A school team needs a robot for the 2024 season of the FIRST Robotics Competition. In matches of two and a half minutes it drives over carpet among other robots, collects foam rings from a sloping chute, throws them into a high goal, and at the end pulls itself up on a hanging chain. It must still hang there when the field cuts its power. Drivers must see from outside whether a ring is loaded. Students change the battery between matches.

The product is a driven competition robot with an angled ramp for launching rings. One is built a year. The maker is a small general metal and wood workshop. There is no money for moulds or dies, and students assemble and repair the robot with hand tools.

The rules fix the 12 V, 18 Ah lead battery (181 x 76 x 167 mm), the 120 A main breaker, the control units and the list of permitted motors. They also fix the bumper section: two stacked 63.5 mm foam tubes on a 127 mm plywood plank, under cloth.

| Target or limit | Value |
|---|---|
| Frame perimeter at the start, without bumpers | 3,048 mm at most |
| Height, at any time | 1,219 mm at most |
| Mass ready to play, all of it hung on the chain | 53 kg at most |
| Bumper set | 6.8 kg at most, no higher than 190 mm |
| Driving speed | at least 4 m/s |
| Ring | 356 mm across, 51 mm thick, 235 g |
| Ring speed for the high goal | about 6 m/s |
| Chain | lowest point 720 mm up, sagging 50 mm more under load |
| Climb | clear of the floor within 5 s, held without power |
| Battery change | by hand, no tools |
| Materials and bought parts | 6,000 US dollars at most |

**Design reasoning**

**Turning on carpet**

1. **Six wheels, the middle pair 3 mm low.** The full mass weighs 520 N. With a tread grip of about 1, four wheels 590 mm apart resist turning with 520 x 0.295 = 153 N m. With the middle wheels low, the robot stands on four wheels only 295 mm apart, and this falls to 77 N m. The price is a rock of 0.6 degrees either way.

2. **Two motors a side.** At the controllers' 60 A limit, two brushed motors give 2 x 1.07 x 8.46 x 0.9 = 16.3 N m, or 214 N at a 76.2 mm wheel radius. Over the 575 mm track that turns the robot with 123 N m. One motor a side gives 61 N m and would not turn it.

3. **Two gear stages, 14:50 and 19:45, 8.46 to 1.** The motors' 5,310 rpm becomes 628 rpm, or 5.0 m/s. A single stage needs a 118-tooth gear, which at module 1.25 would run 1 mm above the floor. Case-hardened gears run in a nylon housing that the inner side rail closes, so the rail is both lid and bearing plate. Metal bushes carry the motor screws' force, because nylon creeps.

4. **Belts to the end wheels.** Two 42-tooth pulleys 295 mm apart take a stock 800 mm belt: 2 x 295 + 42 x 5. That saves tensioners, but leaves nothing to take up wear.

**Throwing a soft ring**

5. **Two driven wheels along one side, a fixed guide along the other.** Wheels on both sides would add two motors and two controllers, which works against the cost aim. The gap of 276.5 mm squeezes the ring by 79.5 mm. Each 102 mm wheel sits directly on its motor, with a rim speed of 28 m/s. A waiting ring lies on a wooden stop, held by the lower wheel. The upper wheel's axis is 305 mm from its centre, more than the 229 mm at which they touch, so that wheel spins up freely.

6. **A 60 mm channel between clear polycarbonate sheets.** It gives the 51 mm ring 9 mm of room and shows it to the drivers. Both sheets end in bent lips, which funnel rings in from the chute; the wheels turn slowly backwards to draw them in. The ramp rises at 58 degrees and shoots over the rear, so the robot backs up to the goal.

**Pulling 53 kg up a chain**

7. **Two notched arms, pulled down by a strap.** They pivot 679 mm up. Held 8 degrees above level, their mouths span about 680 to 750 mm and take the chain at 720 mm. The chain asks at most 520 N x 0.442 m = 230 N m. Driving the pivot directly gives only 0.58 x 125 x 0.75 = 54 N m from the chosen motor and reducer. The strap's lever, 100 mm at its worst with the arms fully down, makes that 294 N m.

8. **Winch.** The strap then pulls 230 / 0.100 = 2.3 kN, against 8 kN for the webbing and about half that at its knot. On a drum filled to 18.5 mm radius that is 43 N m, or 113 MPa of torsion in the 12.6 mm hexagonal steel shaft. Its bearings are 75 mm apart, so the strap also bends it with up to 2.3 kN x 0.075 / 4 = 43 N m, about 207 MPa. Together that is about 285 MPa, or 435 MPa at the controller's 30 A limit. The 42CrMo4 must be bought quenched and tempered, with a yield of about 900 MPa. The motor gives 43 / (125 x 0.75) = 0.46 N m, against 0.58 rated.

9. **A spring-applied brake holds the robot.** Without any help from friction it must hold 43 / 125 = 0.34 N m, and it holds 1 N m. A self-locking worm loses over half the power, so the motor would need at least 0.69 N m. The brake coil has its own controller, so a disabled robot is braked even with its battery on.

10. **Plywood arms, pine beams.** Each notch carries 260 N. At the strap beam, 143 mm back, the far arm is 143 mm deep and 12 mm thick: 37 N m gives 0.9 MPa before screw holes. With the arms fully down, each pivot also pulls with about 1.05 kN, 50 mm off the middle of that section: 52 N m and the pull itself give about 1.9 MPa, against some 30 MPa for birch plywood, the kind to order. Machined aluminium would cost more for strength that is not needed. Fully down, the strap pulls nearly along the arms, so the beam's 50 mm width counts: 2.3 kN x 0.508 / 4 = 292 N m gives 7.9 MPa, and the pull's slant about 1 MPa more. The pine must be graded C24, for 24 MPa in bending. Plywood cheeks house its ends.

11. **Shock cord raises the arms.** It pulls on both tails, so the winch only has to pull down. An absolute encoder at the pivot knows the arms' angle after every power-off.

12. **Trim weights ahead of the winch.** Two steel plates and an aluminium bar move the centre of mass forward. They reduce the tilt on the chain but do not remove it.

**Power and leads**

13. Electronics lie on a plywood board under the inner rails. Seven controllers feed the motors and an eighth feeds the brake. The main breaker sits just inside the bumper, open from above. Leads to the lamp and encoder loop past the pivot, so that the arms can turn.

**Making one robot without moulds**

- Rails, gussets, brackets, motor and breaker plates: 3 mm 5052 aluminium (4 mm for the winch bracket), laser-cut and folded where needed. Bearing seats are milled after folding.
- Ramp and uprights: 25 mm square 6061 tube, sawn and drilled. Sleeves stop screws from crushing the walls.
- Wheels, pulleys and gearbox housings: printed PA12, with bearing seats cut to size.
- Gears: hobbed 16MnCr5, case-hardened. Shafts: 42CrMo4.
- Arms, board and bumper planks: routed plywood.
- Bumper padding: pool noodle of 30 kg/m3 at most, chosen for the weight limit.
- Bought: motors, reducer, brake, bearings, belts, webbing and electronics.

**Order of assembly and service**

1. Build each gearbox in its housing, then bolt it to its inner rail. The 50-tooth gear passes the output shaft by 0.5 mm, so the shaft's clip goes on after it.
2. Join the inner rails to the end rails; add brackets, weight plates and winch.
3. Fit the board, battery and main breaker.
4. Bolt on the uprights. Build the launcher on the bench, lower it on, and rivet the pivot gussets.
5. Fit wheels, belts, outer rails and the weight bar, then arms, strap and cord.
6. Lower the bumper halves until their pins lie in the brackets' slots, and tighten the thumb screws.

For a battery change, pull the plug, undo two thumb screws, slide the clamp forward and lift.

**Check against the brief**

| Target | Verdict |
|---|---|
| Perimeter | Met: 3,016 mm over the rails; about 3,017 mm for a taut string round bracket backs and axle-bolt heads, though a box over them has 3,047.6 mm. Raised arm tails pass the rear rail by about 20 mm, so the match starts with the arms lowered |
| Height | Met: 959 mm ready, 1,005 mm with the arms at their upper limit |
| Mass | To be weighed: 49 kg by reckoning, but estimates run up to the full 53 kg; if it is over, the trim plates must shrink and the tilt be reckoned again |
| Bumpers | Top at 170 mm, met; about 6.2 kg estimated, to be weighed |
| Speed | Met: 5.0 m/s at the motors' free speed; at 4 m/s they still push with 0.2 x 2.4 x 4 x 8.46 x 0.9 / 0.0762 = 192 N, far above the rolling drag |
| Ring size | Met: 60 mm channel, 79.5 mm squeeze |
| Ring speed | To be tested: estimates run from 3.5 to 8.1 m/s with the ring's stiffness, so soft rings may fall short; the guide must then move nearer the wheels, on new holes |
| Chain and clearance | To be tested: at an estimated 24 degrees tail-down, the rear bumper ends 0.55 m below the chain, about 0.12 m off the floor |
| Climb time | To be tested with the clearance: the arms take about 4 s for their full 60 degrees |
| Hold without power | Met: brake 1 N m against 0.34; a sink of about 1 degree before it closes is to be tested |
| Battery change | Met: no tools |
| Cost | Open: not costed; plywood arms, stock belts and one-sided launcher wheels serve it, but the parts list must be priced against 6,000 dollars before ordering |

Other trade-offs: the drive has no wheel encoders, and only the bearings' own shields keep out dust.

design.py (build123d, millimetres) builds the pieces and their assembly, and ends with product, the parts list, where each made piece names the folder of its shop programs. Its other words: bodies: what moves as one, the first standing still; joins: how the copies of a body hold; joints: a tree, each at 0 in the pose drawn; couples: gears, screws, belts and cables; rolls: how it runs on the floor; cables: drawn only; order: each copy with the way it comes from, and how far; show: about six seconds of the product at work; along: threaded on before the wire is fixed; yearly: how many are made in a year; spec: the ratings, loads, sizes and flows of such a product; drives: what moves each axis; tools: tool points with their payload. Part 1 of 4:

FILE: design.py
"""FRC competition robot: six-wheel tank chassis, ring launcher on a ramp, and a winch-driven chain climber."""
import math
from fractions import Fraction
from functools import cache

from build123d import *


# ---------------------------------------------------------------- sizes
# x runs to the winch end, y to the robot's left, z up from the floor.

# Stock and holes
SHEET, BEND_R = 3, 4
TUBE, TUBE_WALL = 25, 1.5
HEX, HEX_PLAY = 12, 0.1
INCH_HEX = 12.7                         # 1/2 inch hexagon, on the shafts that meet FR8 bearings and the reducer's socket
INCH, NO_10, NO_4 = 25.4, 4.83, 2.84    # #10-32 UNF for the motors and the reducer, #4-40 UNC for the main controller
CLEAR = {NO_4: 3.2, 4: 4.5, 5: 5.5, 6: 6.6, 8: 9, 10: 10.5}
SUNK = {4: 8, 5: 10, 8: 18}             # countersinks
TAP_DRILL, TAP_RUN = {4: 3.3, 5: 4.2, 6: 5, 8: 6.8}, 4
RIVET_HOLE, TIE_HOLE = 4.1, 4
CRUSH_D, CRUSH_HOLE = 8, 8.2            # sleeves that take a screw's force across a tube
WASHER, WIDE_WASHER = 1, 1.2
EDGE = 0.5                              # lead-in chamfer

# Chassis
FRAME_L, FRAME_W = 820, 688
RAIL_L, RAIL_Z0, RAIL_Z1, FLANGE, OUTER_FLANGE = 804, 50, 128, 25, 23
INNER_Y, OUTER_Y = 247, FRAME_W / 2 - SHEET          # inboard faces of the two webs
END_FLANGE, END_ROWS = 42, (394, 377)
END_PITCH, RAIL_PITCH = 16, 25
END_HOLES = [s * END_PITCH * (k + 0.5) for k in range(21) for s in (1, -1)]
RAIL_HOLES = [s * x for x in (*range(94, 345, RAIL_PITCH), *END_ROWS) for s in (1, -1)]
TOP_ROW, BOTTOM_ROW, OUTER_ROW = 264, 232, 328       # y of the hole rows in the side rails' flanges
LOBE_FOOT, LOBE_TOP, LOBE_Z0, LOBE_Z1, RELIEF = 58, 40, 36, 156, 4   # the inner rail's plate that closes the gearbox
LOBE_NOTCH, SPARE_AXLES = (14, 5), (235, 265, 325, 355)              # the notch in its top edge; the outer rail's holes for other wheelbases
STANDOFFS = [(s * x, 78) for x in (160, 200) for s in (1, -1)]
STANDOFF_L, STANDOFF_TAP = OUTER_Y - INNER_Y - SHEET, 16

# Wheels and belts
WHEEL_R, WHEEL_W, WHEEL_Y = 76.2, 25, 287.5
WHEELBASE, DROP = 295, 3                # the centre wheels sit low, to ease turning
AXLE_Z, END_AXLE_Z = WHEEL_R, WHEEL_R + DROP
RIM_R, RIM_T, HUB_R, SPOKES = 68, 7, 28, 6
TREAD_W, LUGS, LUG_H, LUG_GAP = 12, 30, 3.5, 6
SPIGOT_D, SPIGOT_H, WHEEL_BORE, BOLT_R, PILOT = 28, 4, 18.5, 21, 3.4
BELT_PITCH, BELT_W, BELT_TEETH, PULLEY_TEETH = 5, 15, 160, 42       # HTD 5M
BELT_BACK, BELT_LAND = 1.17, 0.57
BELT_TOOTH = [(0.6, 1.9), (1.3, 1.3), (1.7, 0)]
PULLEY_R = PULLEY_TEETH * BELT_PITCH / (2 * math.pi)
PULLEY_W, PULLEY_WEB, PULLEY_CUP, PULLEY_FLANGE = 19, 4, 56, 1.5
WHEEL_FACE = WHEEL_W / 2 + SPIGOT_H     # from the wheel's middle to a bearing's outer face

# Bearings: bore, outside, width, inner ring, flange diameter and thickness
BALL = (10, 22, 6, 13.8, 0, 0)          # 6900
FLANGED = (10, 22, 6, 13.8, 25, 1.5)    # F6900
HEX_BALL = (INCH_HEX, 28.575, 8, 19, 31, 1.6)   # FR8 with hexagon bore, 1/2 x 1.125 inch
JOURNAL_D, JOURNAL_L = BALL[0] + 0.01, BALL[2]      # k6
FLOAT, WHEEL_FLOAT = 0.3, 0.8           # end play of the gears, and of the centre wheel between its printed parts
WHEEL_SEAT = BALL[2] + 0.2              # the spacer, not the printed shoulders, sets the bearings apart
HEX_SEAT, FLANGED_SEAT, NYLON_SEAT = HEX_BALL[1] - 0.01, FLANGED[1] - 0.01, BALL[1] - 0.05      # press fits
SPACER_D, SPACER_BORE = 16, 10.2
SHORT_SPACER = 2 * (WHEEL_FACE - BALL[2])
LONG_SPACER = OUTER_Y - WHEEL_Y - WHEEL_FACE
HUB_FLANGE_D, HUB_FLANGE, HUB_BOSS_D, HUB_PILOT_D = 52, 4, 18, 21.6
HUB_L = WHEEL_Y - WHEEL_FACE - (INNER_Y + HEX_BALL[2] - HEX_BALL[5])
HUB_SPACER, HUB_SPACER_BORE = LONG_SPACER - HUB_L - HEX_BALL[5] - WHEEL_FLOAT, 15

# Motors: the CIM face, 19.05 pilot and two #10-32 holes on a 50.8 circle
CIM_D, CIM_L, NEO_D, NEO_L = 63.5, 110, 60, 58
MOTOR_BOLT_R, MOTOR_PILOT, MOTOR_SHAFT, MOTOR_SHAFT_L, MOTOR_COLLAR, MOTOR_TAP = 25.4, 19.05, 8, 32, 2.5, 12
MOTOR_BORE = MOTOR_SHAFT + 0.03
KEY, KEY_L, KEY_AT, KEY_SEAT, KEYWAY = 2, 10, 17, 2.8, 5            # DIN 6885 A 2 x 2

# Gearbox, 14:50 and 19:45, packed with grease; depths run inboard from the inner rail
MODULE, PRESSURE, BACKLASH = 1.25, 20, 0.1
GEAR_PLAY, GEAR_CORNER = 0.2, 0.5       # room for what hardening moves, and no sharp corner to crack in the quench
MOTOR_SEAT = MOTOR_PILOT + 0.05         # sets the pinion's mesh
PINION = dict(teeth=14, shift=0.3, width=12, hub_d=14, hub=9, hex_af=0)
CLUSTER_GEAR = dict(teeth=50, shift=-0.3, width=12, hub_d=17, hub=2.5, hex_af=HEX)
CLUSTER_PINION = dict(teeth=19, shift=0, width=15, hub_d=17, hub=1 - FLOAT, hex_af=HEX)
OUTPUT_GEAR = dict(teeth=45, shift=0, width=12, hub_d=18, hub=1.4 - FLOAT, hex_af=INCH_HEX)
CENTRES = MODULE * (PINION["teeth"] + CLUSTER_GEAR["teeth"]) / 2
MOTOR_X = 33
MOTOR_UP = CENTRES - math.sqrt(CENTRES**2 - MOTOR_X**2)
MOTOR_TURN = {1: 60, -1: 120}           # direction of each motor's two screws
BOX_ROOM, BOX_DEPTH, BOX_WALL = 32, 41, 3
BOX_BOLTS = [(s * 36, y) for y in (64, -26) for s in (1, -1)]
BOX_LUGS, BOX_LUG_W, BOX_POCKET = [(42, 78), (-32, -4)], 84, (18, 16, 4)     # the blocks round the bolts, from and to; two pockets with a rib between
BOX_DOWELS, DOWEL, DOWEL_L, DOWEL_FIT = [(24, 72), (-25, -27)], 4, 12, 0.03  # ISO 2338: tight in the housing, a slip fit in the rail
BUSH_D, BUSH_FLANGE_D, BUSH_FLANGE, BUSH_BORE, BUSH_L = 8, 11, 1.2, 5.2, 6
FIRST_STAGE, CLIP_AT, CLIP_D, CLIP_T, CLIP_GROOVE = 17.5, 15, 10, 1.2, 1.25
OUTPUT_L, CLUSTER_L = 132, BOX_ROOM - FLANGED[5] - FLOAT

# Ramp: s runs up the slope from its foot, n stands square on the rails' underside
RAMP_ANGLE, RAMP_X = 58, 80
RAMP_S0, RAMP_S1, TUBE_Y = -70, 783, INNER_Y - TUBE / 2
FOOT_BOLTS, SPARE_HOLES = (-55, -28), (353, 497, 568)
UPRIGHT_X, UPRIGHT_Z0, UPRIGHT_BOLTS = -322, 60, (70, 92)
UPRIGHT_RIVETS, RAMP_RIVETS = (665, 705, 745), (645, 695, 745)
CROSS_S, CORNER_RIVETS, CROSS_RIVETS = 122, (72, 122), (180, 205)
BATTEN_S, BATTEN_W, BATTEN_H = 150, 19, 36
PANE, PANE_W, CHANNEL = 3, 492, 60
FLOOR_S, COVER_S, STACK_S = (165, 655), (195, 660), (230, 400, 635)
# The mouth is a funnel for the ring from the chute: each sheet ends in a lip of this length, angle and width
FLOOR_LIP, COVER_LIP, LIP_R = (165, -15, 430), (105, 12, PANE_W), 30
# The guide ends at the launch wheel, so that the squeezed ring springs out to both sides and flies straight
GUIDE_Y, GUIDE_S, GUIDE_N, GUIDE_STACK = -190, (215, 610), 15, (230, 400, 590)
RAIL_POST_TAP = 14
LAUNCH_Y, LAUNCH_S, LAUNCH_N = 150, (603, 450), GUIDE_N             # launch wheel, feed wheel; they squeeze the 356 ring by 79
LAUNCH_D, CORE_D, LAUNCH_W, CORE_WEB, CORE_BOLT_R = 102, 86, 25, 6, 14
FLOOR_HOLE, PLATE_Y0, PLATE_S = 64, LAUNCH_Y - 43, (385, 650)
MOTOR_N = -PANE - SHEET
SPINDLE_D, SPINDLE_FLANGE_D, SPINDLE_FLANGE, SPINDLE_END = 16, 40, 6, 28

# Arms: u runs along the top edge from the pivot, v stands square to it
PIVOT_X, PIVOT_Z, ARM_ANGLE, ARM_RANGE = -294, 679, 16, (-5, 55)
ARM_T, ARM_Y, ARM_TOP = 12, 254, 121
ARM_TAIL = [(-100, ARM_TOP, 6), (-100, -32, 6)]                      # u, v, corner radius
ARM_JAW = [(464, -64, 2), (433, -27, 8), (432, 19, 6), (453, 8, 8), (634, ARM_TOP, 12)]
NOTCH = (442, 13)                       # where the chain bears
ARM_WEDGE = [(70, -42, 20), (300, -22, 8), (312, -55, 10)]            # cut from the far arm's lower edge
BEAM_W, BEAM_H, STRAP_BEAM_U, FRONT_BEAM_U = 38, 89, 299, 400
STRAP_BEAM_W, BEAM_R = 50, 6            # three diameters of wood beside its screws, and round edges under the strap
BEAM_V = ARM_TOP - BEAM_H / 2
STRAP_BEAM_SCREWS = [(u, v) for u in (-10, 10) for v in (-26, 28)]
FRONT_BEAM_SCREWS = [(0, -26), (0, 28)]
BEAM_PILOT, BEAM_PILOT_DEPTH = 3, 24
CHEEK_T, CHEEK_W, CHEEK_FOOT, CHEEK_CORNER, CHEEK_PILOT = 15, 130, 16, 24, 8
CHEEK_SCREWS = [(u, v) for u in (-45, 45) for v in (-22, 24)]
STRIP_U, STRIP_W, STRIP_T = (-96, 596), 9, 1
ROD_D, ROD_TAP = 20, 26
SLEEVE_D, SLEEVE_COLLAR, SLEEVE_BORE, PIVOT_HOLE = 12, 22, 8.4, 12.5
ARM_FLOAT = 0.4                         # on each face of the far arm, between collar and washer: it locates both arms, and keeps the encoder's gap
NEAR_FLOAT = 2.2                        # on each face of the near arm, which lies where the sawn beams put it
SLEEVE_L, NEAR_SLEEVE_L = ARM_T + 2 * ARM_FLOAT, ARM_T + 2 * NEAR_FLOAT
ANCHOR_AT, ANCHOR_AF, ANCHOR_NECK_D, ANCHOR_NECK, ANCHOR_L, ANCHOR_TAP = (-66, -9), 40, 24, 11, 30, 16
LAMP_U, LAMP_OUT, LAMP_V, LAMP_HOLE = -28, 26, 106, 22.5             # 22 mm panel hole
LAMP_BRACKET_W, LAMP_LEG, LAMP_SCREWS = 40, 30, [(-11, -21), (11, -21)]
LENS_FLUTES = 24
# The arms' encoder, outside the far pivot
ENCODER_L, ENCODER_W, ENCODER_FLANGE, ENCODER_D, ENCODER_H, ENCODER_SCREWS = 56, 34, 4, 28, 12, [(-21, 0), (21, 0)]
MOUNT_H, MOUNT_BORE, CAP_D, MAGNET, MAGNET_GAP, PIVOT_WASHER = 16, 27, 19, (6, 2.5), 1.5, 2
CAP_H = MOUNT_H - MAGNET_GAP - PIVOT_WASHER - ARM_FLOAT
EYE_X, EYE_Z = -94, 14                  # the eyes, and the far arm's anchor
EYE_SIDE = 12                           # from the eye's middle to the cord's legs, outboard and inboard

# Winch
WINCH_TUBES, WINCH_WALL, CROSS_HALF = (219, 244), 3, 272
NUT_PLATE = (55, 16, 5)
WINCH_X, WINCH_UP = sum(WINCH_TUBES) / 2, 36
WINCH_Z = RAIL_Z1 + TUBE + WINCH_UP
FORK_T, FORK_R, FORK_HALF, FORK_W, FORK_BOLT_Y, ACCESS_HOLE = 4, 5, 35, 64, 25, 10
REDUCER, REDUCER_L, REDUCER_LIP, REDUCER_RECESS, REDUCER_RATIO, SOCKET = 51, 78, 4, 3, 125, 20
BRAKE_L, BRAKE_HEX, BRAKE_DISC = 25, 14, (41, 3, 8)                 # the disc's diameter, thickness and place
DRUM_D, DRUM_FLANGE_D, DRUM_W, DRUM_FLANGE = 25, 40, 32, 2.5
STRAP_W, STRAP_T = 25, 1.5
WINCH_HEX = INCH_HEX - HEX_PLAY         # slides through both bearings into the reducer's 1/2 inch socket
WINCH_CLIPS = (FORK_HALF - HEX_BALL[5] - 0.2 - CLIP_T, FORK_HALF - HEX_BALL[5] + HEX_BALL[2] + 0.2)      # y of the clips, 0.2 off each face of the far bearing
DRUM_SPACER = WINCH_CLIPS[0] + (CLIP_T - DRUM_W) / 2
WINCH_SHAFT = (1 - SOCKET - REDUCER_RECESS - FORK_T - FORK_HALF, FORK_HALF + 12)      # y of its ends; the first is 1 short of the socket's floor

WEIGHT_T, WEIGHT_X, WEIGHT_BOLTS = 5, (259, 354), (269, 344)
TOP_WEIGHT_X, TOP_WEIGHT_Y, TOP_WEIGHT_BOLTS = (276, 350), (-205, -60), [(313, -180), (313, -85)]
BAR_X, BAR_D, BAR_TIES = sum(END_ROWS) / 2, 48, (-184, 152)
BAR_STUB, BAR_WAIST, BAR_HUB = 15, 38, 30
BAR_STEPS = dict(nose=33, body=53, waist=181, spline=279, hub=309, stub=351, end=414)      # its ends stand 1 off the bumper brackets, which shut it in
BAR_Y0 = -BAR_STEPS["end"] / 2
BAR_MODULE, BAR_TEETH = 2, 22

# Electronics and battery
BOARD_T, BOARD_X, BOARD_HALF, BOARD_NOTCH = 6, (-366, 345), 250, (64, 192)
BOARD_Z = RAIL_Z0
BOARD_BOLTS = [(x, s * BOTTOM_ROW) for x in (-269, -119, 169, 319) for s in (1, -1)]
PDH_X, PDH_L, PDH_W, PDH_H, PDH_FOOT = -17, 226, 111, 30, 8
PDH_BOLTS = [(PDH_X + a * 107, b * 22) for a in (1, -1) for b in (1, -1)]
PDH_PITCH, PDH_LUGS = 17, [(-108, 12), (-108, -12)]
CHANNELS = [PDH_PITCH * (k - 4.5) for k in range(10)]
POLE, BUS_T, SOCKET_DEPTH, TERMINAL_Z = PDH_PITCH / 4, 2, 7, 18
BREAKERS = [(1, 1), (8, 1), (8, -1), (1, -1), (0, 1), (2, 1), (9, 1)]   # channel and side of the hub, for each controller
FUSES = [(0, -1), (9, -1), (7, 1)]      # main controller, radio, the winch brake's controller
ESC_L, ESC_W, ESC_H = 70, 35, 25
ESCS = [(-92, 145, 90), (92, 145, 90), (92, -145, -90), (-92, -145, -90), (-170, 205, 180), (-170, 160, 180), (160, 85, -90), (193, -38, -90)]
RIO_AT, RIO_L, RIO_W, RIO_H = (-212, -151), 146, 143, 30
RIO_SCREWS = [(a * 55, b * 50) for a in (1, -1) for b in (1, -1)]
RADIO_AT, RADIO_L, RADIO_W, RADIO_H = (162, -150), 95, 70, 25
REGULATOR_AT, REGULATOR = (142, -32), (56, 52, 20)
MAIN_AT, MAIN_BOLTS, MAIN_STUDS, MAIN_H, STUD_D, STUD_H = (-156, 296), [(-15, -29), (15, 29)], [(0, 16), (0, -16)], 26, 10, 10
BUTTON_X = 10
MAIN_PLATE_X, MAIN_PLATE_Y, MAIN_PLATE_BOLTS = (-204, -106), (254, 337), [(-194, TOP_ROW), (-119, TOP_ROW)]
BATTERY_X, BATTERY_Y, BATTERY, BATTERY_PLAY = -275, 32, (167, 181, 76), 4      # such batteries are sold to 2.5 over or under size
BATTERY_POLES = (70, -70)
PAD_T, TRAY_LIP, TRAY_HALF = 1, 25, 109
CUSHION_LEGS, CUSHION_W, CUSHION_H, CUSHION_GRIP = (30, 40), 14, 20, 0.5
POST_X, POST_Y, POST_TAP, CLAMP_DRAW = -236, 99, 16, 4               # the largest battery passes the posts' corners, and the clamp draws down onto the thinnest
POST_L = RAIL_Z1 - BOARD_Z - CLAMP_DRAW
CLAMP_BAR, CLAMP_ARMS, CLAMP_HALF = 26, 104, 118
STUD_NECK_D, STUD_NECK, STUD_HEAD_D, STUD_HEAD = 9, SHEET + 0.6, 14, 1.5
CORD_POSTS, CORD_POST_D, CORD_POST_H, CORD_NECK_D, CORD_NECK = [(-END_ROWS[1], y) for y in (8, 56)], 16, 28, 10, (15, 25)
PLUG_Z, PLUG, PLUG_PAD, PLUG_TIE_Z = 150, (37, 16, 81), (TUBE, 36, 12), 134    # the pad keeps the plug's leads off the foot screws
TIE_W, TIE_T = 3.6, 1.2
LEAD_TIES = (225, 394)
WIRE, MAIN_WIRE, LEAD_GAP, LEAD_Z, LEAD_OUT = 4, 8, 6, 12, 24      # 12 and 6 AWG; where the leads leave a controller
SPLICE_D, SPLICE_L, SPLICE_Z = 8, 28, 90

# Bumpers: d runs outward from a plank's back
PLANK_H, PLANK_T, REBATE, BUMPER_Z = 127, 18, 6, 105.5              # 3/4 inch plywood
PLANK_X, PLANK_Y, SEAM = 412, 352, 2
FOAM_D, FOAM_BORE, CLOTH, CLOTH_RETURN = 63.5, 20, 0.5, 30
FOAM_STOCK = "pool noodle, closed-cell polyethylene, 30 kg/m3 at most"
FOAM_OUT = PLANK_T + FOAM_D / 2
END_L = PLANK_Y - SEAM
ANGLE_LEG, ANGLE_H, ANGLE_HOLES = 60, 30, (28, 50)
BRACKET_W, BRACKET_H, BRACKET_FOOT, BRACKET_SCREW, BRACKET_BOLT, THUMB_Z = 112, 52, 42, 28, 32, 151
THUMB_Y = (TOP_ROW - BRACKET_SCREW, TOP_ROW + BRACKET_SCREW)
PIN_D, PIN_L, PIN_HOLE, PIN_SLOT = 6, 24, 6.1, 7                     # a bumper half hangs on two pins while its screws are started
PACKER_T, PACKER_H = PLANK_Y - FRAME_W / 2, 35
TEE_HOLE, SCREW_PILOT = 6.5, 2.5
SIDE_STAPLES, END_STAPLES = (-380, -230, -80, 80, 230, 380), (75, 180, 330)

BOTTOM = (Align.CENTER, Align.CENTER, Align.MIN)
TOP = (Align.CENTER, Align.CENTER, Align.MAX)
CUT = Mode.SUBTRACT


# ---------------------------------------------------------------- shared features
def polar(r, degrees, at=(0, 0)):
    return at[0] + r * math.cos(math.radians(degrees)), at[1] + r * math.sin(math.radians(degrees))


def ramp_point(s, n):
    """x and z of the point s up the ramp and n above it."""
    return polar(n, 90 - RAMP_ANGLE, polar(s, 180 - RAMP_ANGLE, (RAMP_X, RAIL_Z1)))


def rounded_outline(corners):
    """A face through corners (x, y, radius)."""
    with BuildSketch(mode=Mode.PRIVATE) as outline:
        with BuildLine():
            Polyline([c[:2] for c in corners], close=True)
        make_face()
        for x, y, r in corners:
            if r:
                fillet(outline.vertices().sort_by_distance((x, y, 0))[0], r)
    return outline.sketch


def holes(d, points, plane=Plane.XY):
    """A sketch of round holes on a plane."""
    with BuildSketch(plane, mode=Mode.PRIVATE) as drilled:
        with Locations(*points):
            Circle(d / 2)
    return drilled.sketch


def folded_section(line, plane, t=SHEET, r=BEND_R):
    """The section of a bent sheet whose outside runs along line, with the metal to its left."""
    with BuildSketch(plane, mode=Mode.PRIVATE) as section:
        ways = [(Vector(b) - Vector(a)).normalized() for a, b in zip(line, line[1:])]
        lefts = [Vector(-w.Y, w.X) * t for w in ways]
        back = [Vector(p) + a + (b if a != b else Vector()) for p, a, b in zip(line, [lefts[0], *lefts], [*lefts, lefts[-1]])]
        turns = [a.cross(b).Z > 0 for a, b in zip(ways, ways[1:])]
        outer = [0, *(r + t * left for left in turns), 0]
        inner = [0, *(r + t * (not left) for left in turns), 0]
        add(rounded_outline([(*p, c) for p, c in zip(line, outer)] + [(p.X, p.Y, c) for p, c in zip(back, inner)][::-1]))
    return section.sketch


def tube_section(plane, wall=TUBE_WALL):
    with BuildSketch(plane, mode=Mode.PRIVATE) as section:
        Rectangle(TUBE, TUBE)
        Rectangle(TUBE - 2 * wall, TUBE - 2 * wall, mode=CUT)
    return section.sketch


def hexagon(af, z=0):
    with BuildSketch(Plane.XY.offset(z), mode=Mode.PRIVATE) as section:
        RegularPolygon(af / 2, 6, major_radius=False)
    return section.sketch


def over_corners(af):
    """The radius over a hexagon's corners."""
    return af / math.sqrt(3)


def half_section(points):
    """The half section (r, z) of a turned piece, to be revolved about z."""
    with BuildSketch(Plane.XZ, mode=Mode.PRIVATE) as section:
        with BuildLine():
            Polyline(points, close=True)
        make_face()
    return section.sketch


def tooth_outline(teeth, shift=0, module=MODULE, z=0):
    """Involute teeth, the first one on +x."""
    pitch, pressure = module * teeth / 2, math.radians(PRESSURE)
    tip, root = pitch + module * (1 + shift), pitch - module * (1.25 - shift)

    def half(r):
        a = math.acos(min(1, pitch * math.cos(pressure) / r))
        return math.degrees((math.pi / 2 + 2 * shift * math.tan(pressure) - BACKLASH / module) / teeth + math.tan(pressure) - pressure - math.tan(a) + a)

    foot, step = root + 0.35 * module, 360 / teeth
    flank = (foot, (foot + tip) / 2, tip)
    with BuildSketch(Plane.XY.offset(z), mode=Mode.PRIVATE) as outline:
        with BuildLine():
            for k in range(teeth):
                a = k * step
                ThreePointArc([polar(r, a - half(r)) for r in flank])
                ThreePointArc([polar(tip, a + s * half(tip)) for s in (-1, 0, 1)])
                ThreePointArc([polar(r, a + half(r)) for r in flank[::-1]])
                ThreePointArc(polar(foot, a + half(foot)), polar(root, a + step / 2), polar(foot, a + step - half(foot)))
        make_face()
    return outline.sketch


# ---------------------------------------------------------------- chassis
def web_holes():
    """Holes that both side rails have, as (diameter, places in x and z)."""
    return [(CLEAR[10], [(s * WHEELBASE, END_AXLE_Z) for s in (1, -1)]), (CLEAR[6], STANDOFFS), (HEX_SEAT, [(0, AXLE_Z)])]


def lobe_outline():
    """The plate that closes the gearbox, in x and z."""
    half = [(LOBE_TOP, LOBE_Z0, 6), (LOBE_FOOT, RAIL_Z0, 6), (LOBE_FOOT, RAIL_Z1, 6), (LOBE_TOP + 4, LOBE_Z1, 6), (LOBE_NOTCH[0] / 2, LOBE_Z1, 0)]
    return rounded_outline(half + [(0, LOBE_Z1 - LOBE_NOTCH[1], 2)] + [(-x, z, r) for x, z, r in half[::-1]])


def make_inner_rail():
    """Z section with a plate in the middle that closes the gearbox; y = 0 is the web's inboard face."""
    flat0, flat1 = RAIL_Z0 + SHEET + BEND_R + 2, RAIL_Z1 - SHEET - BEND_R - 2
    feet = [(s * x, z) for x, z in [ramp_point(f, TUBE / 2) for f in FOOT_BOLTS] + [(UPRIGHT_X, z) for z in UPRIGHT_BOLTS] for s in (1, -1)]
    with BuildPart() as rail:
        line = [(FLANGE, RAIL_Z1), (0, RAIL_Z1), (0, RAIL_Z0 + SHEET), (SHEET - FLANGE, RAIL_Z0 + SHEET)]
        extrude(folded_section(line, Plane.YZ), RAIL_L / 2, both=True)
        with Locations((0, 0, flat1 + 10), (0, 0, flat0 - 10)):
            Box(2 * (LOBE_FOOT + RELIEF), 3 * FLANGE, 20, mode=CUT)
        with BuildSketch(Plane.XZ):
            add(lobe_outline())
        extrude(amount=-SHEET)
        for d, points in web_holes() + [(FLANGED_SEAT, [(0, AXLE_Z + CENTRES)]), (CLEAR[5], feet + [(x, AXLE_Z + y) for x, y in BOX_BOLTS]),
                                        (DOWEL + DOWEL_FIT, [(x, AXLE_Z + y) for x, y in BOX_DOWELS])]:
            extrude(holes(d, points, Plane.XZ), -SHEET, mode=CUT)
        for row, z in ((TOP_ROW, RAIL_Z1 - SHEET), (BOTTOM_ROW, RAIL_Z0)):
            extrude(holes(CLEAR[5], [(x, row - INNER_Y) for x in RAIL_HOLES], Plane.XY.offset(z)), SHEET, mode=CUT)
    return rail.part


def make_outer_rail():
    """Channel, open inboard; y = 0 is the web's inboard face."""
    with BuildPart() as rail:
        line = [(SHEET - OUTER_FLANGE, RAIL_Z0), (SHEET, RAIL_Z0), (SHEET, RAIL_Z1), (SHEET - OUTER_FLANGE, RAIL_Z1)]
        extrude(folded_section(line, Plane.YZ), RAIL_L / 2, both=True)
        for d, points in web_holes() + [(CLEAR[10], [(s * x, END_AXLE_Z) for x in SPARE_AXLES for s in (1, -1)])]:
            extrude(holes(d, points, Plane.XZ), -SHEET, mode=CUT)
        row = [(x, OUTER_ROW - OUTER_Y) for x in RAIL_HOLES + [RAIL_PITCH * (k - 2.5) for k in range(6)]]
        extrude(holes(CLEAR[5], row), RAIL_Z1, mode=CUT)
    return rail.part


def make_end_rail():
    """Channel that takes the side rails between its flanges; x = 0 is its outer face."""
    with BuildPart() as rail:
        line = [(-END_FLANGE, RAIL_Z0 - SHEET), (0, RAIL_Z0 - SHEET), (0, RAIL_Z1 + SHEET), (-END_FLANGE, RAIL_Z1 + SHEET)]
        extrude(folded_section(line, Plane.XZ), FRAME_W / 2, both=True)
        extrude(holes(CLEAR[5], [(x - FRAME_L / 2, y) for x in END_ROWS for y in END_HOLES]), RAIL_Z1 + SHEET, mode=CUT)
    return rail.part


def tapped_post(length, thread, depth):
    with BuildPart(mode=Mode.PRIVATE) as post:
        extrude(hexagon(HEX), length)
        with Locations((0, 0, depth / 2), (0, 0, length - depth / 2)):
            Cylinder(thread / 2, depth, mode=CUT)
        with Locations((0, 0, 0), (0, 0, length)):
            Cylinder(TAP_DRILL[thread] / 2, 2 * (depth + TAP_RUN), mode=CUT)
    return post.part


def make_standoff():
    return tapped_post(STANDOFF_L, 6, STANDOFF_TAP)


# ---------------------------------------------------------------- wheels
def make_wheel():
    with BuildPart() as wheel:
        with BuildSketch():
            Circle(RIM_R)
            Circle(RIM_R - RIM_T, mode=CUT)
            Circle(HUB_R)
        extrude(amount=WHEEL_W / 2, both=True)
        with BuildSketch():
            with PolarLocations((HUB_R + RIM_R - RIM_T) / 2, SPOKES, 30):
                Rectangle(RIM_R - HUB_R - 1, 8)
        extrude(amount=WHEEL_W / 2 - 3, both=True)
        with BuildSketch():             # the rib between the two treads
            Circle(RIM_R + 2)
            Circle(RIM_R - 1, mode=CUT)
        extrude(amount=WHEEL_W / 2 - TREAD_W, both=True)
        Cylinder(SPIGOT_D / 2, 2 * WHEEL_FACE)
        Cylinder(WHEEL_BORE / 2, 2 * WHEEL_FACE, mode=CUT)
        with Locations(*[(0, 0, s * (WHEEL_FACE - WHEEL_SEAT / 2)) for s in (1, -1)]):
            Cylinder(NYLON_SEAT / 2, WHEEL_SEAT, mode=CUT)
        chamfer(wheel.edges().filter_by(lambda e: abs(abs(e.center().Z) - WHEEL_FACE) < 0.01), EDGE)
        with PolarLocations(BOLT_R, 6):
            Cylinder(PILOT / 2, WHEEL_W, mode=CUT)
    return wheel.part


def make_tread():
    """One of a wheel's two staggered rows of lugs."""
    with BuildPart() as tread:
        with BuildSketch():
            Circle(WHEEL_R)
            Circle(RIM_R, mode=CUT)
            with PolarLocations(WHEEL_R, LUGS, 180 / LUGS):
                Rectangle(2 * LUG_H, LUG_GAP, mode=CUT)
        extrude(amount=TREAD_W)
    return tread.part


def make_pulley():
    """42 teeth HTD 5M between two flanges; z = 0 lies on the wheel."""
    crown = PULLEY_R - BELT_LAND
    with BuildPart() as pulley:
        with BuildSketch():
            Circle(crown)
            with PolarLocations(crown - 0.4, PULLEY_TEETH):
                Circle(1.85, mode=CUT)
        extrude(amount=PULLEY_W - PULLEY_FLANGE)
        Cylinder(crown + 3, PULLEY_FLANGE, align=BOTTOM)
        with Locations((0, 0, PULLEY_W)):
            Cylinder(crown + 3, PULLEY_FLANGE, align=TOP)
            Cylinder(PULLEY_CUP / 2, PULLEY_W - PULLEY_WEB, align=TOP, mode=CUT)
        Cylinder(SPIGOT_D / 2 + 0.15, PULLEY_WEB, align=BOTTOM, mode=CUT)
        with PolarLocations(BOLT_R, 6):
            Cylinder(CLEAR[4] / 2, PULLEY_WEB, align=BOTTOM, mode=CUT)
    return pulley.part


HUB_PROFILE = [(HUB_PILOT_D / 2 - EDGE, EDGE - BALL[2]), (HUB_PILOT_D / 2, 2 * EDGE - BALL[2]), (HUB_PILOT_D / 2, 0), (HUB_FLANGE_D / 2, 0), (HUB_FLANGE_D / 2, HUB_FLANGE),
               (HUB_BOSS_D / 2, HUB_FLANGE), (HUB_BOSS_D / 2, HUB_L - EDGE), (HUB_BOSS_D / 2 - EDGE, HUB_L)]


def make_wheel_hub():
    """Takes a centre wheel along on the hexagon shaft"""
    with BuildPart() as hub:
        revolve(half_section([(0, HUB_PROFILE[0][1]), *HUB_PROFILE, (0, HUB_L)]), Axis.Z)
        extrude(hexagon(INCH_HEX + HEX_PLAY), HUB_L, both=True, mode=CUT)
        with PolarLocations(BOLT_R, 3):
            Cylinder(CLEAR[4] / 2, HUB_FLANGE, align=BOTTOM, mode=CUT)
    return hub.part


def spacer(d, bore, length):
    with BuildPart(mode=Mode.PRIVATE) as ring:
        Cylinder(d / 2, length, align=BOTTOM)
        Cylinder(bore / 2, length, align=BOTTOM, mode=CUT)
    return ring.part


def make_short_spacer():
    return spacer(SPACER_D, SPACER_BORE, SHORT_SPACER)


def make_long_spacer():
    return spacer(SPACER_D, SPACER_BORE, LONG_SPACER)


def make_hub_spacer():
    return spacer(HUB_BOSS_D, HUB_SPACER_BORE, HUB_SPACER)


# ---------------------------------------------------------------- gearbox
def motor_screws(side):
    return [polar(r, MOTOR_TURN[side], (side * MOTOR_X, MOTOR_UP)) for r in (MOTOR_BOLT_R, -MOTOR_BOLT_R)]


def make_gearbox_housing():
    """Open toward the rail at z = 0; the origin is on the output shaft."""
    rooms = [((0, 0), 31.5), ((0, CENTRES), 34.5), ((MOTOR_X, MOTOR_UP), 31.5), ((-MOTOR_X, MOTOR_UP), 31.5)]
    with BuildPart() as housing:
        with BuildSketch() as outside:
            for at, r in rooms:
                with Locations(at):
                    Circle(r + BOX_WALL)
            for low, high in BOX_LUGS:
                with Locations((0, (low + high) / 2)):
                    RectangleRounded(BOX_LUG_W, high - low, 5.9)
        extrude(amount=BOX_DEPTH)
        for at, r in rooms:
            extrude(holes(2 * r, [at]), BOX_ROOM, mode=CUT)
        floor, shafts = Plane.XY.offset(BOX_ROOM), [(0, 0), (0, CENTRES)]
        extrude(holes(NYLON_SEAT, shafts, floor), BALL[2], mode=CUT)
        extrude(holes(WHEEL_BORE, shafts, floor), BALL[2] + 1, mode=CUT)
        with Locations(*[(*at, BOX_ROOM) for at in shafts]):
            Cone(NYLON_SEAT / 2 + EDGE, NYLON_SEAT / 2, EDGE, align=BOTTOM, mode=CUT)
        for side in (1, -1):
            extrude(holes(MOTOR_SEAT, [(side * MOTOR_X, MOTOR_UP)]), BOX_DEPTH, mode=CUT)
            extrude(holes(CRUSH_HOLE, motor_screws(side)), BOX_DEPTH, mode=CUT)
            extrude(holes(BUSH_FLANGE_D + 0.5, motor_screws(side), floor), BOX_DEPTH - BOX_ROOM - BUSH_L, mode=CUT)
        extrude(holes(CLEAR[5], BOX_BOLTS), BOX_DEPTH, mode=CUT)
        extrude(holes(DOWEL - DOWEL_FIT, BOX_DOWELS), BOX_DEPTH, mode=CUT)
        with BuildSketch(Plane.XY.offset(BOX_DEPTH)):
            with Locations(*[(s * (BOX_POCKET[0] + BOX_WALL) / 2, BOX_BOLTS[0][1]) for s in (1, -1)]):
                RectangleRounded(*BOX_POCKET[:2], 2)
        extrude(amount=-BOX_POCKET[2], mode=CUT)
    return housing.part


def flanged_bush(d, length, flange_d, flange, bore):
    """The flange stands on z = 0, the body hangs below it."""
    with BuildPart(mode=Mode.PRIVATE) as bush:
        Cylinder(flange_d / 2, flange, align=BOTTOM)
        Cylinder(d / 2, length, align=TOP)
        Cylinder(bore / 2, 2 * (length + flange), mode=CUT)
    return bush.part


def make_motor_bush():
    """Takes a motor screw's force through the nylon floor, which would creep under it."""
    return flanged_bush(BUSH_D, BUSH_L, BUSH_FLANGE_D, BUSH_FLANGE, BUSH_BORE)


def gear(teeth, shift, width, hub_d, hub, hex_af):
    """Teeth from z = 0, the hub above them; bored for a hexagon shaft, or else keyed."""
    with BuildPart(mode=Mode.PRIVATE) as wheel:
        extrude(tooth_outline(teeth, shift), width)
        Cylinder(hub_d / 2, width + hub, align=BOTTOM)
        if not hex_af:
            Cylinder(MOTOR_BORE / 2, width + hub, align=BOTTOM, mode=CUT)
            Box(KEYWAY, KEY, width + hub, align=(Align.MIN, Align.CENTER, Align.MIN), mode=CUT)
        else:
            corners = [(*polar(over_corners(hex_af + GEAR_PLAY), a), GEAR_CORNER) for a in range(0, 360, 60)]
            extrude(rounded_outline(corners), width + hub, dir=(0, 0, 1), mode=CUT)
    return wheel.part


def make_motor_pinion():
    return gear(**PINION)


def make_cluster_gear():
    return gear(**CLUSTER_GEAR)


def make_cluster_pinion():
    return gear(**CLUSTER_PINION)


def make_output_gear():
    return gear(**OUTPUT_GEAR)


JOURNAL = [(JOURNAL_D / 2 - EDGE, JOURNAL_L), (JOURNAL_D / 2, JOURNAL_L - EDGE), (JOURNAL_D / 2, 0)]
LEAD_IN = [(over_corners(INCH_HEX) - 1, 0), (over_corners(INCH_HEX) + 1, -2)]      # the chamfer on a plain end


def hex_shaft(af, length, top, bottom):
    """A hexagon from z = 0 down; each end is turned to an outline that starts at its tip."""
    outline = [(0, top[0][1]), *top, (af, top[-1][1])]
    outline += [(r, -length - z) for r, z in [(af, bottom[-1][1]), *bottom[::-1], (0, bottom[0][1])]]
    with BuildPart(mode=Mode.PRIVATE) as shaft:
        extrude(hexagon(af, JOURNAL_L), -length - 2 * JOURNAL_L)
        revolve(half_section(outline), Axis.Z, mode=Mode.INTERSECT)
    return shaft.part


def make_output_shaft():
    with BuildPart() as shaft:
        add(hex_shaft(INCH_HEX, OUTPUT_L, JOURNAL, LEAD_IN))
        with Locations((0, 0, CLIP_AT - BOX_ROOM)):     # DIN 6799 groove
            add(spacer(2 * HEX, CLIP_D, CLIP_GROOVE), mode=CUT)
    return shaft.part


def make_cluster_shaft():
    return hex_shaft(HEX, CLUSTER_L, JOURNAL, JOURNAL)


# ---------------------------------------------------------------- launcher: x across, y up the ramp, z square to it
UPRIGHT_TOP = RAIL_Z1 + (RAMP_X - UPRIGHT_X) * math.tan(math.radians(RAMP_ANGLE))


def make_upright():
    """Mitred under the ramp rail."""
    with BuildPart() as upright:
        extrude(tube_section(Plane.XY.offset(UPRIGHT_Z0)), UPRIGHT_TOP)
        split(bisect_by=Plane((0, 0, UPRIGHT_TOP), z_dir=(math.sin(math.radians(RAMP_ANGLE)), 0, math.cos(math.radians(RAMP_ANGLE)))), keep=Keep.BOTTOM)
        for d, heights in ((CLEAR[5], UPRIGHT_BOLTS), (RIVET_HOLE, UPRIGHT_RIVETS)):
            extrude(holes(d, [(0, z) for z in heights], Plane.XZ), TUBE, both=True, mode=CUT)
        extrude(holes(CRUSH_HOLE, [(0, z) for z in UPRIGHT_BOLTS], Plane.XZ), -TUBE, mode=CUT)
    return upright.part


def make_crush_sleeve():
    """Goes in through one wall of a tube and stands on the other."""
    return spacer(CRUSH_D, CLEAR[5], TUBE - TUBE_WALL)


def make_ramp_rail():
    with BuildPart() as rail:
        extrude(tube_section(Plane.XZ.offset(-RAMP_S1)), RAMP_S1 - RAMP_S0)
        for d, places in ((CLEAR[5], FOOT_BOLTS), (RIVET_HOLE, RAMP_RIVETS + SPARE_HOLES)):
            extrude(holes(d, [(s, 0) for s in places], Plane.YZ), TUBE, both=True, mode=CUT)
        extrude(holes(CLEAR[5], [(0, s) for s in (BATTEN_S, *STACK_S)]), TUBE, both=True, mode=CUT)
        extrude(holes(RIVET_HOLE, [(0, s) for s in CORNER_RIVETS]), TUBE, mode=CUT)
        extrude(holes(CRUSH_HOLE, [(s, 0) for s in FOOT_BOLTS], Plane.YZ), TUBE, mode=CUT)
        extrude(holes(CRUSH_HOLE, [(0, s) for s in (BATTEN_S, *STACK_S)]), TUBE, mode=CUT)
    return rail.part


def make_cross_tube():
    with BuildPart() as tube:
        extrude(tube_section(Plane.YZ), INNER_Y - TUBE, both=True)
        extrude(holes(RIVET_HOLE, [(s * y, 0) for y in CROSS_RIVETS for s in (1, -1)]), TUBE, mode=CUT)
    return tube.part


def make_guide():
    """The rail that the ring rolls along."""
    with BuildPart() as guide:
        extrude(tube_section(Plane.XZ.offset(-GUIDE_S[1])), GUIDE_S[1] - GUIDE_S[0])
        extrude(holes(CLEAR[5], [(0, s) for s in GUIDE_STACK]), TUBE, both=True, mode=CUT)
        extrude(holes(CRUSH_HOLE, [(0, s) for s in GUIDE_STACK]), TUBE, mode=CUT)
    return guide.part


def from_pivot(x, z):
    return x - PIVOT_X, z - PIVOT_Z


GUSSET_RIVETS = [from_pivot(UPRIGHT_X, z) for z in UPRIGHT_RIVETS] + [from_pivot(*ramp_point(s, TUBE / 2)) for s in RAMP_RIVETS]
CORNER_HOLES = [(TUBE_Y, s) for s in CORNER_RIVETS] + [(y, CROSS_S) for y in CROSS_RIVETS]


def make_pivot_gusset():
    """Ties upright and ramp rail together and carries the pivot, at the origin"""
    back = UPRIGHT_X - TUBE / 2
    corners = [(back, UPRIGHT_RIVETS[0] - 12), (PIVOT_X + 15, UPRIGHT_RIVETS[0] - 12), ramp_point(RAMP_RIVETS[0] - 15, TUBE), ramp_point(RAMP_RIVETS[-1] + 20, TUBE), (back, UPRIGHT_TOP)]
    with BuildPart() as gusset:
        extrude(rounded_outline([(*from_pivot(*c), 5) for c in corners]), SHEET, dir=(0, 0, 1))
        extrude(holes(RIVET_HOLE, GUSSET_RIVETS), SHEET, mode=CUT)
        extrude(holes(SLEEVE_BORE, [(0, 0)]), SHEET, mode=CUT)
    return gusset.part


def make_corner_gusset():
    low, high, inner = CORNER_RIVETS[0] - 12, CROSS_S + TUBE / 2, CROSS_RIVETS[0] - 12
    with BuildPart() as gusset:
        corners = [(INNER_Y - TUBE, low), (INNER_Y, low), (INNER_Y, high), (inner, high), (inner, high - TUBE)]
        extrude(rounded_outline([(*c, 4) for c in corners]), SHEET / 2, both=True)
        extrude(holes(RIVET_HOLE, CORNER_HOLES), SHEET, both=True, mode=CUT)
    return gusset.part


def make_batten():
    """The stop that the ring rests on."""
    with BuildPart() as batten:
        Box(2 * INNER_Y, BATTEN_W, BATTEN_H, align=BOTTOM)
        extrude(holes(CLEAR[5], [(s * TUBE_Y, 0) for s in (1, -1)]), BATTEN_H, mode=CUT)
    return batten.part


GUIDE_POSTS = [(GUIDE_Y, s) for s in GUIDE_STACK]
RAIL_POSTS = [(TUBE_Y, s) for s in STACK_S] + [(-TUBE_Y, STACK_S[2])]
FLOOR_BOLTS = [(-TUBE_Y, s) for s in STACK_S[:2]]


def pane(ends, lip, screws):
    """A clear sheet whose upper end is bent up or down into a lip."""
    length, angle, width = lip
    with BuildPart(mode=Mode.PRIVATE) as sheet:
        with Locations((0, sum(ends) / 2)):
            Box(PANE_W, ends[1] - ends[0], PANE, align=BOTTOM)
        fillet(sheet.edges().filter_by(Axis.Z).group_by(Axis.Y)[0], 8)
        with BuildSketch(Plane.XZ.offset(-ends[1])):
            Rectangle(width, PANE, align=(Align.CENTER, Align.MIN))
        bend = Axis((0, ends[1], PANE + LIP_R if angle > 0 else -LIP_R), (math.copysign(1, angle), 0, 0))
        revolve(axis=bend, revolution_arc=abs(angle))
        extrude(sheet.faces().sort_by(Axis.Y)[-1], length - math.radians(abs(angle)) * LIP_R)
        fillet(sheet.edges().filter_by(lambda e: abs(e.length - PANE) < 0.01).group_by(Axis.Y)[-1], 20)
        extrude(holes(CLEAR[5], screws), PANE, mode=CUT)
    return sheet.part


def make_launcher_floor():
    with BuildPart() as floor:
        add(pane(FLOOR_S, FLOOR_LIP, GUIDE_POSTS + RAIL_POSTS + FLOOR_BOLTS))
        extrude(holes(FLOOR_HOLE, [(LAUNCH_Y, s) for s in LAUNCH_S]), PANE, mode=CUT)
    return floor.part


def make_launcher_cover():
    return pane(COVER_S, COVER_LIP, GUIDE_POSTS + RAIL_POSTS)


def tapped_spacer(length):
    """Tapped M5 right through. The spacers are the nuts of screws from below, so that the cover comes off by itself."""
    with BuildPart(mode=Mode.PRIVATE) as post:
        extrude(hexagon(HEX), length)
        Cylinder(2.5, length, align=BOTTOM, mode=CUT)
    return post.part


def make_guide_spacer():
    return tapped_spacer(GUIDE_N)


def make_cover_spacer():
    return tapped_spacer(CHANNEL - GUIDE_N - TUBE)


def make_rail_spacer():
    return tapped_post(CHANNEL - TUBE, 5, RAIL_POST_TAP)


PLATE_SCREWS = [(LAUNCH_Y, s + k * MOTOR_BOLT_R) for s in LAUNCH_S for k in (1, -1)]


def make_motor_plate():
    """Hangs under the far rail and carries both launcher motors"""
    with BuildPart() as plate:
        with BuildSketch():
            with Locations(((PLATE_Y0 + PANE_W / 2) / 2, sum(PLATE_S) / 2)):
                RectangleRounded(PANE_W / 2 - PLATE_Y0, PLATE_S[1] - PLATE_S[0], 8)
        extrude(amount=SHEET)
        extrude(holes(MOTOR_PILOT + 0.25, [(LAUNCH_Y, s) for s in LAUNCH_S]), SHEET, mode=CUT)
        extrude(holes(CLEAR[5], PLATE_SCREWS + [(TUBE_Y, s) for s in STACK_S[1:]]), SHEET, mode=CUT)
    return plate.part


SPINDLE_SEAT = LAUNCH_N - MOTOR_N
SPINDLE_PROFILE = [(SPINDLE_D / 2, MOTOR_COLLAR), (SPINDLE_D / 2, SPINDLE_SEAT - SPINDLE_FLANGE), (SPINDLE_FLANGE_D / 2, SPINDLE_SEAT - SPINDLE_FLANGE),
                   (SPINDLE_FLANGE_D / 2, SPINDLE_SEAT), (SPINDLE_D / 2, SPINDLE_SEAT), (SPINDLE_D / 2, SPINDLE_END - EDGE), (SPINDLE_D / 2 - EDGE, SPINDLE_END)]

def make_launcher_hub():
    """Keyed to the motor shaft; z = 0 is the motor's face"""
    with BuildPart() as hub:
        bore = MOTOR_BORE / 2
        revolve(half_section([(bore, MOTOR_COLLAR), *SPINDLE_PROFILE, (bore, SPINDLE_END)]), Axis.Z)
        Box(KEYWAY, KEY, SPINDLE_END, align=(Align.MIN, Align.CENTER, Align.MIN), mode=CUT)
        with PolarLocations(CORE_BOLT_R, 3):
            Cylinder(2, SPINDLE_END, align=BOTTOM, mode=CUT)        # M4
    return hub.part


def make_launcher_core():
    with BuildPart() as core:
        Cylinder(CORE_D / 2, LAUNCH_W, align=BOTTOM)
        chamfer(core.edges().filter_by(GeomType.CIRCLE), EDGE)
        with Locations((0, 0, CORE_WEB)):
            Cylinder(CORE_D / 2 - 3, LAUNCH_W, align=BOTTOM, mode=CUT)
            with PolarLocations(CORE_D / 2 - 12, 6, 30):
                Box(20, 2.5, LAUNCH_W - CORE_WEB - 3, align=BOTTOM)
        Cylinder(SPINDLE_D / 2 + 0.1, CORE_WEB, align=BOTTOM, mode=CUT)
        with PolarLocations(CORE_BOLT_R, 3):
            Cylinder(CLEAR[4] / 2, CORE_WEB, align=BOTTOM, mode=CUT)
    return core.part


def make_launcher_tyre():
    return spacer(LAUNCH_D, CORE_D, LAUNCH_W)


# ---------------------------------------------------------------- arms: x is u, y is v, z points to the robot's right
BEAM_SCREWS = [(at + u, BEAM_V + v) for at, screws in ((STRAP_BEAM_U, STRAP_BEAM_SCREWS), (FRONT_BEAM_U, FRONT_BEAM_SCREWS)) for u, v in screws]
LAMP_HOLES = [(LAMP_U + u, LAMP_V + v) for u, v in LAMP_SCREWS]
CHEEK_HOLES = [(STRAP_BEAM_U + u, BEAM_V + v) for u, v in CHEEK_SCREWS]


def arm(corners, outer_face, inner_face):
    with BuildPart(mode=Mode.PRIVATE) as plate:
        extrude(rounded_outline(corners), ARM_T, dir=(0, 0, 1))
        extrude(holes(PIVOT_HOLE, [(0, 0)]), ARM_T, mode=CUT)
        with Locations(*[Pos(u, v) * outer_face for u, v in BEAM_SCREWS]):
            CounterSinkHole(2.5, SUNK[5] / 2, ARM_T, 90)
        with Locations(Pos(*ANCHOR_AT) * inner_face):
            CounterSinkHole(CLEAR[8] / 2, SUNK[8] / 2, ARM_T, 90)
        with Locations(*[Pos(u, v) * inner_face for u, v in CHEEK_HOLES]):
            Hole(SCREW_PILOT / 2, CHEEK_PILOT)
    return plate.part


def make_near_arm():
    with BuildPart() as near:
        add(arm(ARM_TAIL + ARM_JAW, Pos(0, 0, ARM_T), Rot(180, 0, 0)))
        extrude(holes(SCREW_PILOT, LAMP_HOLES), ARM_T, mode=CUT)
    return near.part


def make_far_arm():
    with BuildPart() as far:
        add(arm(ARM_TAIL + ARM_WEDGE + ARM_JAW, Rot(180, 0, 0), Pos(0, 0, ARM_T)))
        extrude(holes(SCREW_PILOT, ENCODER_SCREWS), ARM_T, mode=CUT)
    return far.part


def beam(width, screws, radius=0):
    with BuildPart(mode=Mode.PRIVATE) as timber:
        Box(width, BEAM_H, 2 * ARM_Y)
        if radius:
            fillet(timber.edges().filter_by(Axis.Z), radius)
        for end in (1, -1):
            extrude(holes(BEAM_PILOT, screws, Plane.XY.offset(end * ARM_Y)), -end * BEAM_PILOT_DEPTH, mode=CUT)
    return timber.part


def make_strap_beam():
    return beam(STRAP_BEAM_W, STRAP_BEAM_SCREWS, BEAM_R)


def make_front_beam():
    return beam(BEAM_W, FRONT_BEAM_SCREWS)


def make_beam_cheek():
    """Houses an end of the strap beam, on an arm's inner face, and takes the strap's pull and twist: 3.4 MPa on the pine at most in a climb"""
    top, side, low = BEAM_H / 2, CHEEK_W / 2, -BEAM_H / 2 - CHEEK_FOOT
    half = [(STRAP_BEAM_W / 2, -top, BEAM_R), (STRAP_BEAM_W / 2, top, 2), (side, top, 4), (side, low + CHEEK_CORNER, 8), (side - CHEEK_CORNER, low, 8)]
    with BuildPart() as cheek:
        extrude(rounded_outline(half + [(-x, y, r) for x, y, r in half[::-1]]), CHEEK_T, dir=(0, 0, 1))
        with Locations(*[(u, v, CHEEK_T) for u, v in CHEEK_SCREWS]):
            CounterSinkHole(CLEAR[4] / 2, SUNK[4] / 2, CHEEK_T, 90)
    return cheek.part


def make_encoder_mount():
    """Stands on the far arm, round the pivot bolt's head"""
    with BuildPart() as mount:
        with BuildSketch():
            SlotOverall(ENCODER_L, ENCODER_W)
            Circle(MOUNT_BORE / 2, mode=CUT)
        extrude(amount=MOUNT_H)
        extrude(holes(CLEAR[4], ENCODER_SCREWS), MOUNT_H, mode=CUT)
    return mount.part


def make_magnet_cap():
    """Sits on the pivot bolt's head, which stands still, and holds the encoder's magnet clear of its steel"""
    with BuildPart() as cap:
        with Locations((0, 0, CAP_H)):
            Cylinder(CAP_D / 2, CAP_H - 1, align=TOP)
            Cylinder(MAGNET[0] / 2 + 0.1, MAGNET[1], align=TOP, mode=CUT)
        extrude(hexagon(HEX_AF[8] + 0.2), HEX_HEAD[8], mode=CUT)
    return cap.part


def make_edge_strip():
    with BuildPart() as strip:
        with BuildSketch():
            RectangleRounded(STRIP_U[1] - STRIP_U[0], STRIP_W, 1)
        extrude(amount=STRIP_T)
    return strip.part


def make_pivot_rod():
    with BuildPart() as rod:
        Cylinder(ROD_D / 2, 2 * INNER_Y)
        with Locations((0, 0, INNER_Y), (0, 0, -INNER_Y)):
            Cylinder(4, 2 * ROD_TAP, mode=CUT)                      # M8
            Cylinder(TAP_DRILL[8] / 2, 2 * (ROD_TAP + TAP_RUN), mode=CUT)
    return rod.part


def sleeve_profile(play):
    """A collar that stands on the gusset, and from z = 0 a journal with this play on each face of the arm."""
    stand, length = ARM_Y - play - INNER_Y - SHEET, ARM_T + 2 * play
    return [(SLEEVE_COLLAR / 2, -stand), (SLEEVE_COLLAR / 2, 0), (SLEEVE_D / 2, 0), (SLEEVE_D / 2, length - EDGE), (SLEEVE_D / 2 - EDGE, length)]


def arm_sleeve(play):
    """Takes the bolt's clamping force, so that the plywood turns freely."""
    outside = sleeve_profile(play)
    with BuildPart(mode=Mode.PRIVATE) as sleeve:
        revolve(half_section([(SLEEVE_BORE / 2, outside[0][1]), *outside, (SLEEVE_BORE / 2, outside[-1][1])]), Axis.Z)
    return sleeve.part


def make_pivot_sleeve():
    return arm_sleeve(ARM_FLOAT)


def make_floating_sleeve():
    """Its collar stands just higher than the gusset's rivets."""
    return arm_sleeve(NEAR_FLOAT)


ANCHOR_CROWN = [(ANCHOR_AF / 2 + 4, ANCHOR_L - 11), (ANCHOR_AF / 2 - 3, ANCHOR_L - 4), (ANCHOR_AF / 2 - 12, ANCHOR_L)]


def make_cord_anchor():
    """Hexagon head; the shock cord hooks on its neck."""
    with BuildPart() as anchor:
        extrude(hexagon(ANCHOR_AF), ANCHOR_L)
        outline = [(0, 0), (ANCHOR_NECK_D / 2, 0), (ANCHOR_NECK_D / 2, ANCHOR_NECK), (ANCHOR_CROWN[0][0], ANCHOR_NECK), *ANCHOR_CROWN, (0, ANCHOR_L)]
        revolve(half_section(outline), Axis.Z, mode=Mode.INTERSECT)
        Cylinder(4, ANCHOR_TAP, align=BOTTOM, mode=CUT)             # M8
        Cylinder(TAP_DRILL[8] / 2, ANCHOR_TAP + TAP_RUN, align=BOTTOM, mode=CUT)
    return anchor.part


def make_lamp_bracket():
    """z = 0 lies on the arm, y = 0 is the shelf's top."""
    with BuildPart() as bracket:
        extrude(folded_section([(-LAMP_LEG, 0), (0, 0), (0, LAMP_OUT + 18)], Plane.YZ), LAMP_BRACKET_W / 2, both=True)
        extrude(holes(LAMP_HOLE, [(0, LAMP_OUT)], Plane.XZ), SHEET, mode=CUT)
        with Locations(*[(u, v, SHEET) for u, v in LAMP_SCREWS]):
            CounterSinkHole(CLEAR[4] / 2, SUNK[4] / 2, SHEET, 90)
    return bracket.part


# ---------------------------------------------------------------- winch and weights
REDUCER_BOLTS = [polar(MOTOR_BOLT_R, a) for a in (45, 225, 135, 315)]     # the first two reach through to the motor
FORK_BOLTS = [(x - WINCH_X, s * FORK_BOLT_Y) for x in WINCH_TUBES for s in (1, -1)]


def make_winch_tube():
    with BuildPart() as tube:
        extrude(tube_section(Plane.XZ, WINCH_WALL), CROSS_HALF, both=True)
        for y, way in ((FORK_BOLT_Y, 1), (TOP_ROW, -1)):        # the wall that the strap's pull bears on stays whole
            extrude(holes(CLEAR[5], [(0, y), (0, -y)]), TUBE, both=True, mode=CUT)
            extrude(holes(CRUSH_HOLE, [(0, y), (0, -y)]), way * TUBE, mode=CUT)
    return tube.part


def make_winch_sleeve():
    return spacer(CRUSH_D, CLEAR[5], TUBE - WINCH_WALL)


NUT_PLATE_HOLES = [(x - WINCH_X, 0) for x in WINCH_TUBES]


def make_nut_plate():
    """Spreads the strap's pull along the underside of a rail's flange."""
    with BuildPart() as plate:
        with BuildSketch():
            RectangleRounded(*NUT_PLATE[:2], 2)
        extrude(amount=NUT_PLATE[2])
        extrude(holes(5, NUT_PLATE_HOLES), NUT_PLATE[2], mode=CUT)      # M5
    return plate.part


def make_winch_fork():
    """Each cheek holds a bearing of the drum's shaft. One carries the reducer, centred on that bearing; the other lets the key through to its screws."""
    half, top = FORK_HALF + FORK_T, WINCH_UP + 29
    with BuildPart() as fork:
        extrude(folded_section([(-half, top), (-half, 0), (half, 0), (half, top)], Plane.YZ, FORK_T, FORK_R), FORK_W / 2, both=True)
        fillet(fork.edges().filter_by(Axis.Y).group_by(Axis.Z)[-1], 8)
        pattern = [(x, WINCH_UP + z) for x, z in REDUCER_BOLTS]
        extrude(holes(HEX_SEAT, [(0, WINCH_UP)], Plane.XZ), half, both=True, mode=CUT)
        for way, screw in ((1, CLEAR[5]), (-1, ACCESS_HOLE)):
            extrude(holes(screw, pattern, Plane.XZ), way * half, mode=CUT)
        extrude(holes(CLEAR[5], FORK_BOLTS), FORK_T, mode=CUT)
    return fork.part


def make_winch_shaft():
    """z = 0 is its far end."""
    with BuildPart() as shaft:
        add(hex_shaft(WINCH_HEX, WINCH_SHAFT[1] - WINCH_SHAFT[0], LEAD_IN, LEAD_IN))
        with Locations(*[(0, 0, y - WINCH_SHAFT[1]) for y in WINCH_CLIPS]):     # DIN 6799 grooves, beyond the drum, where there is no torque
            add(spacer(2 * HEX, CLIP_D, CLIP_GROOVE), mode=CUT)
    return shaft.part
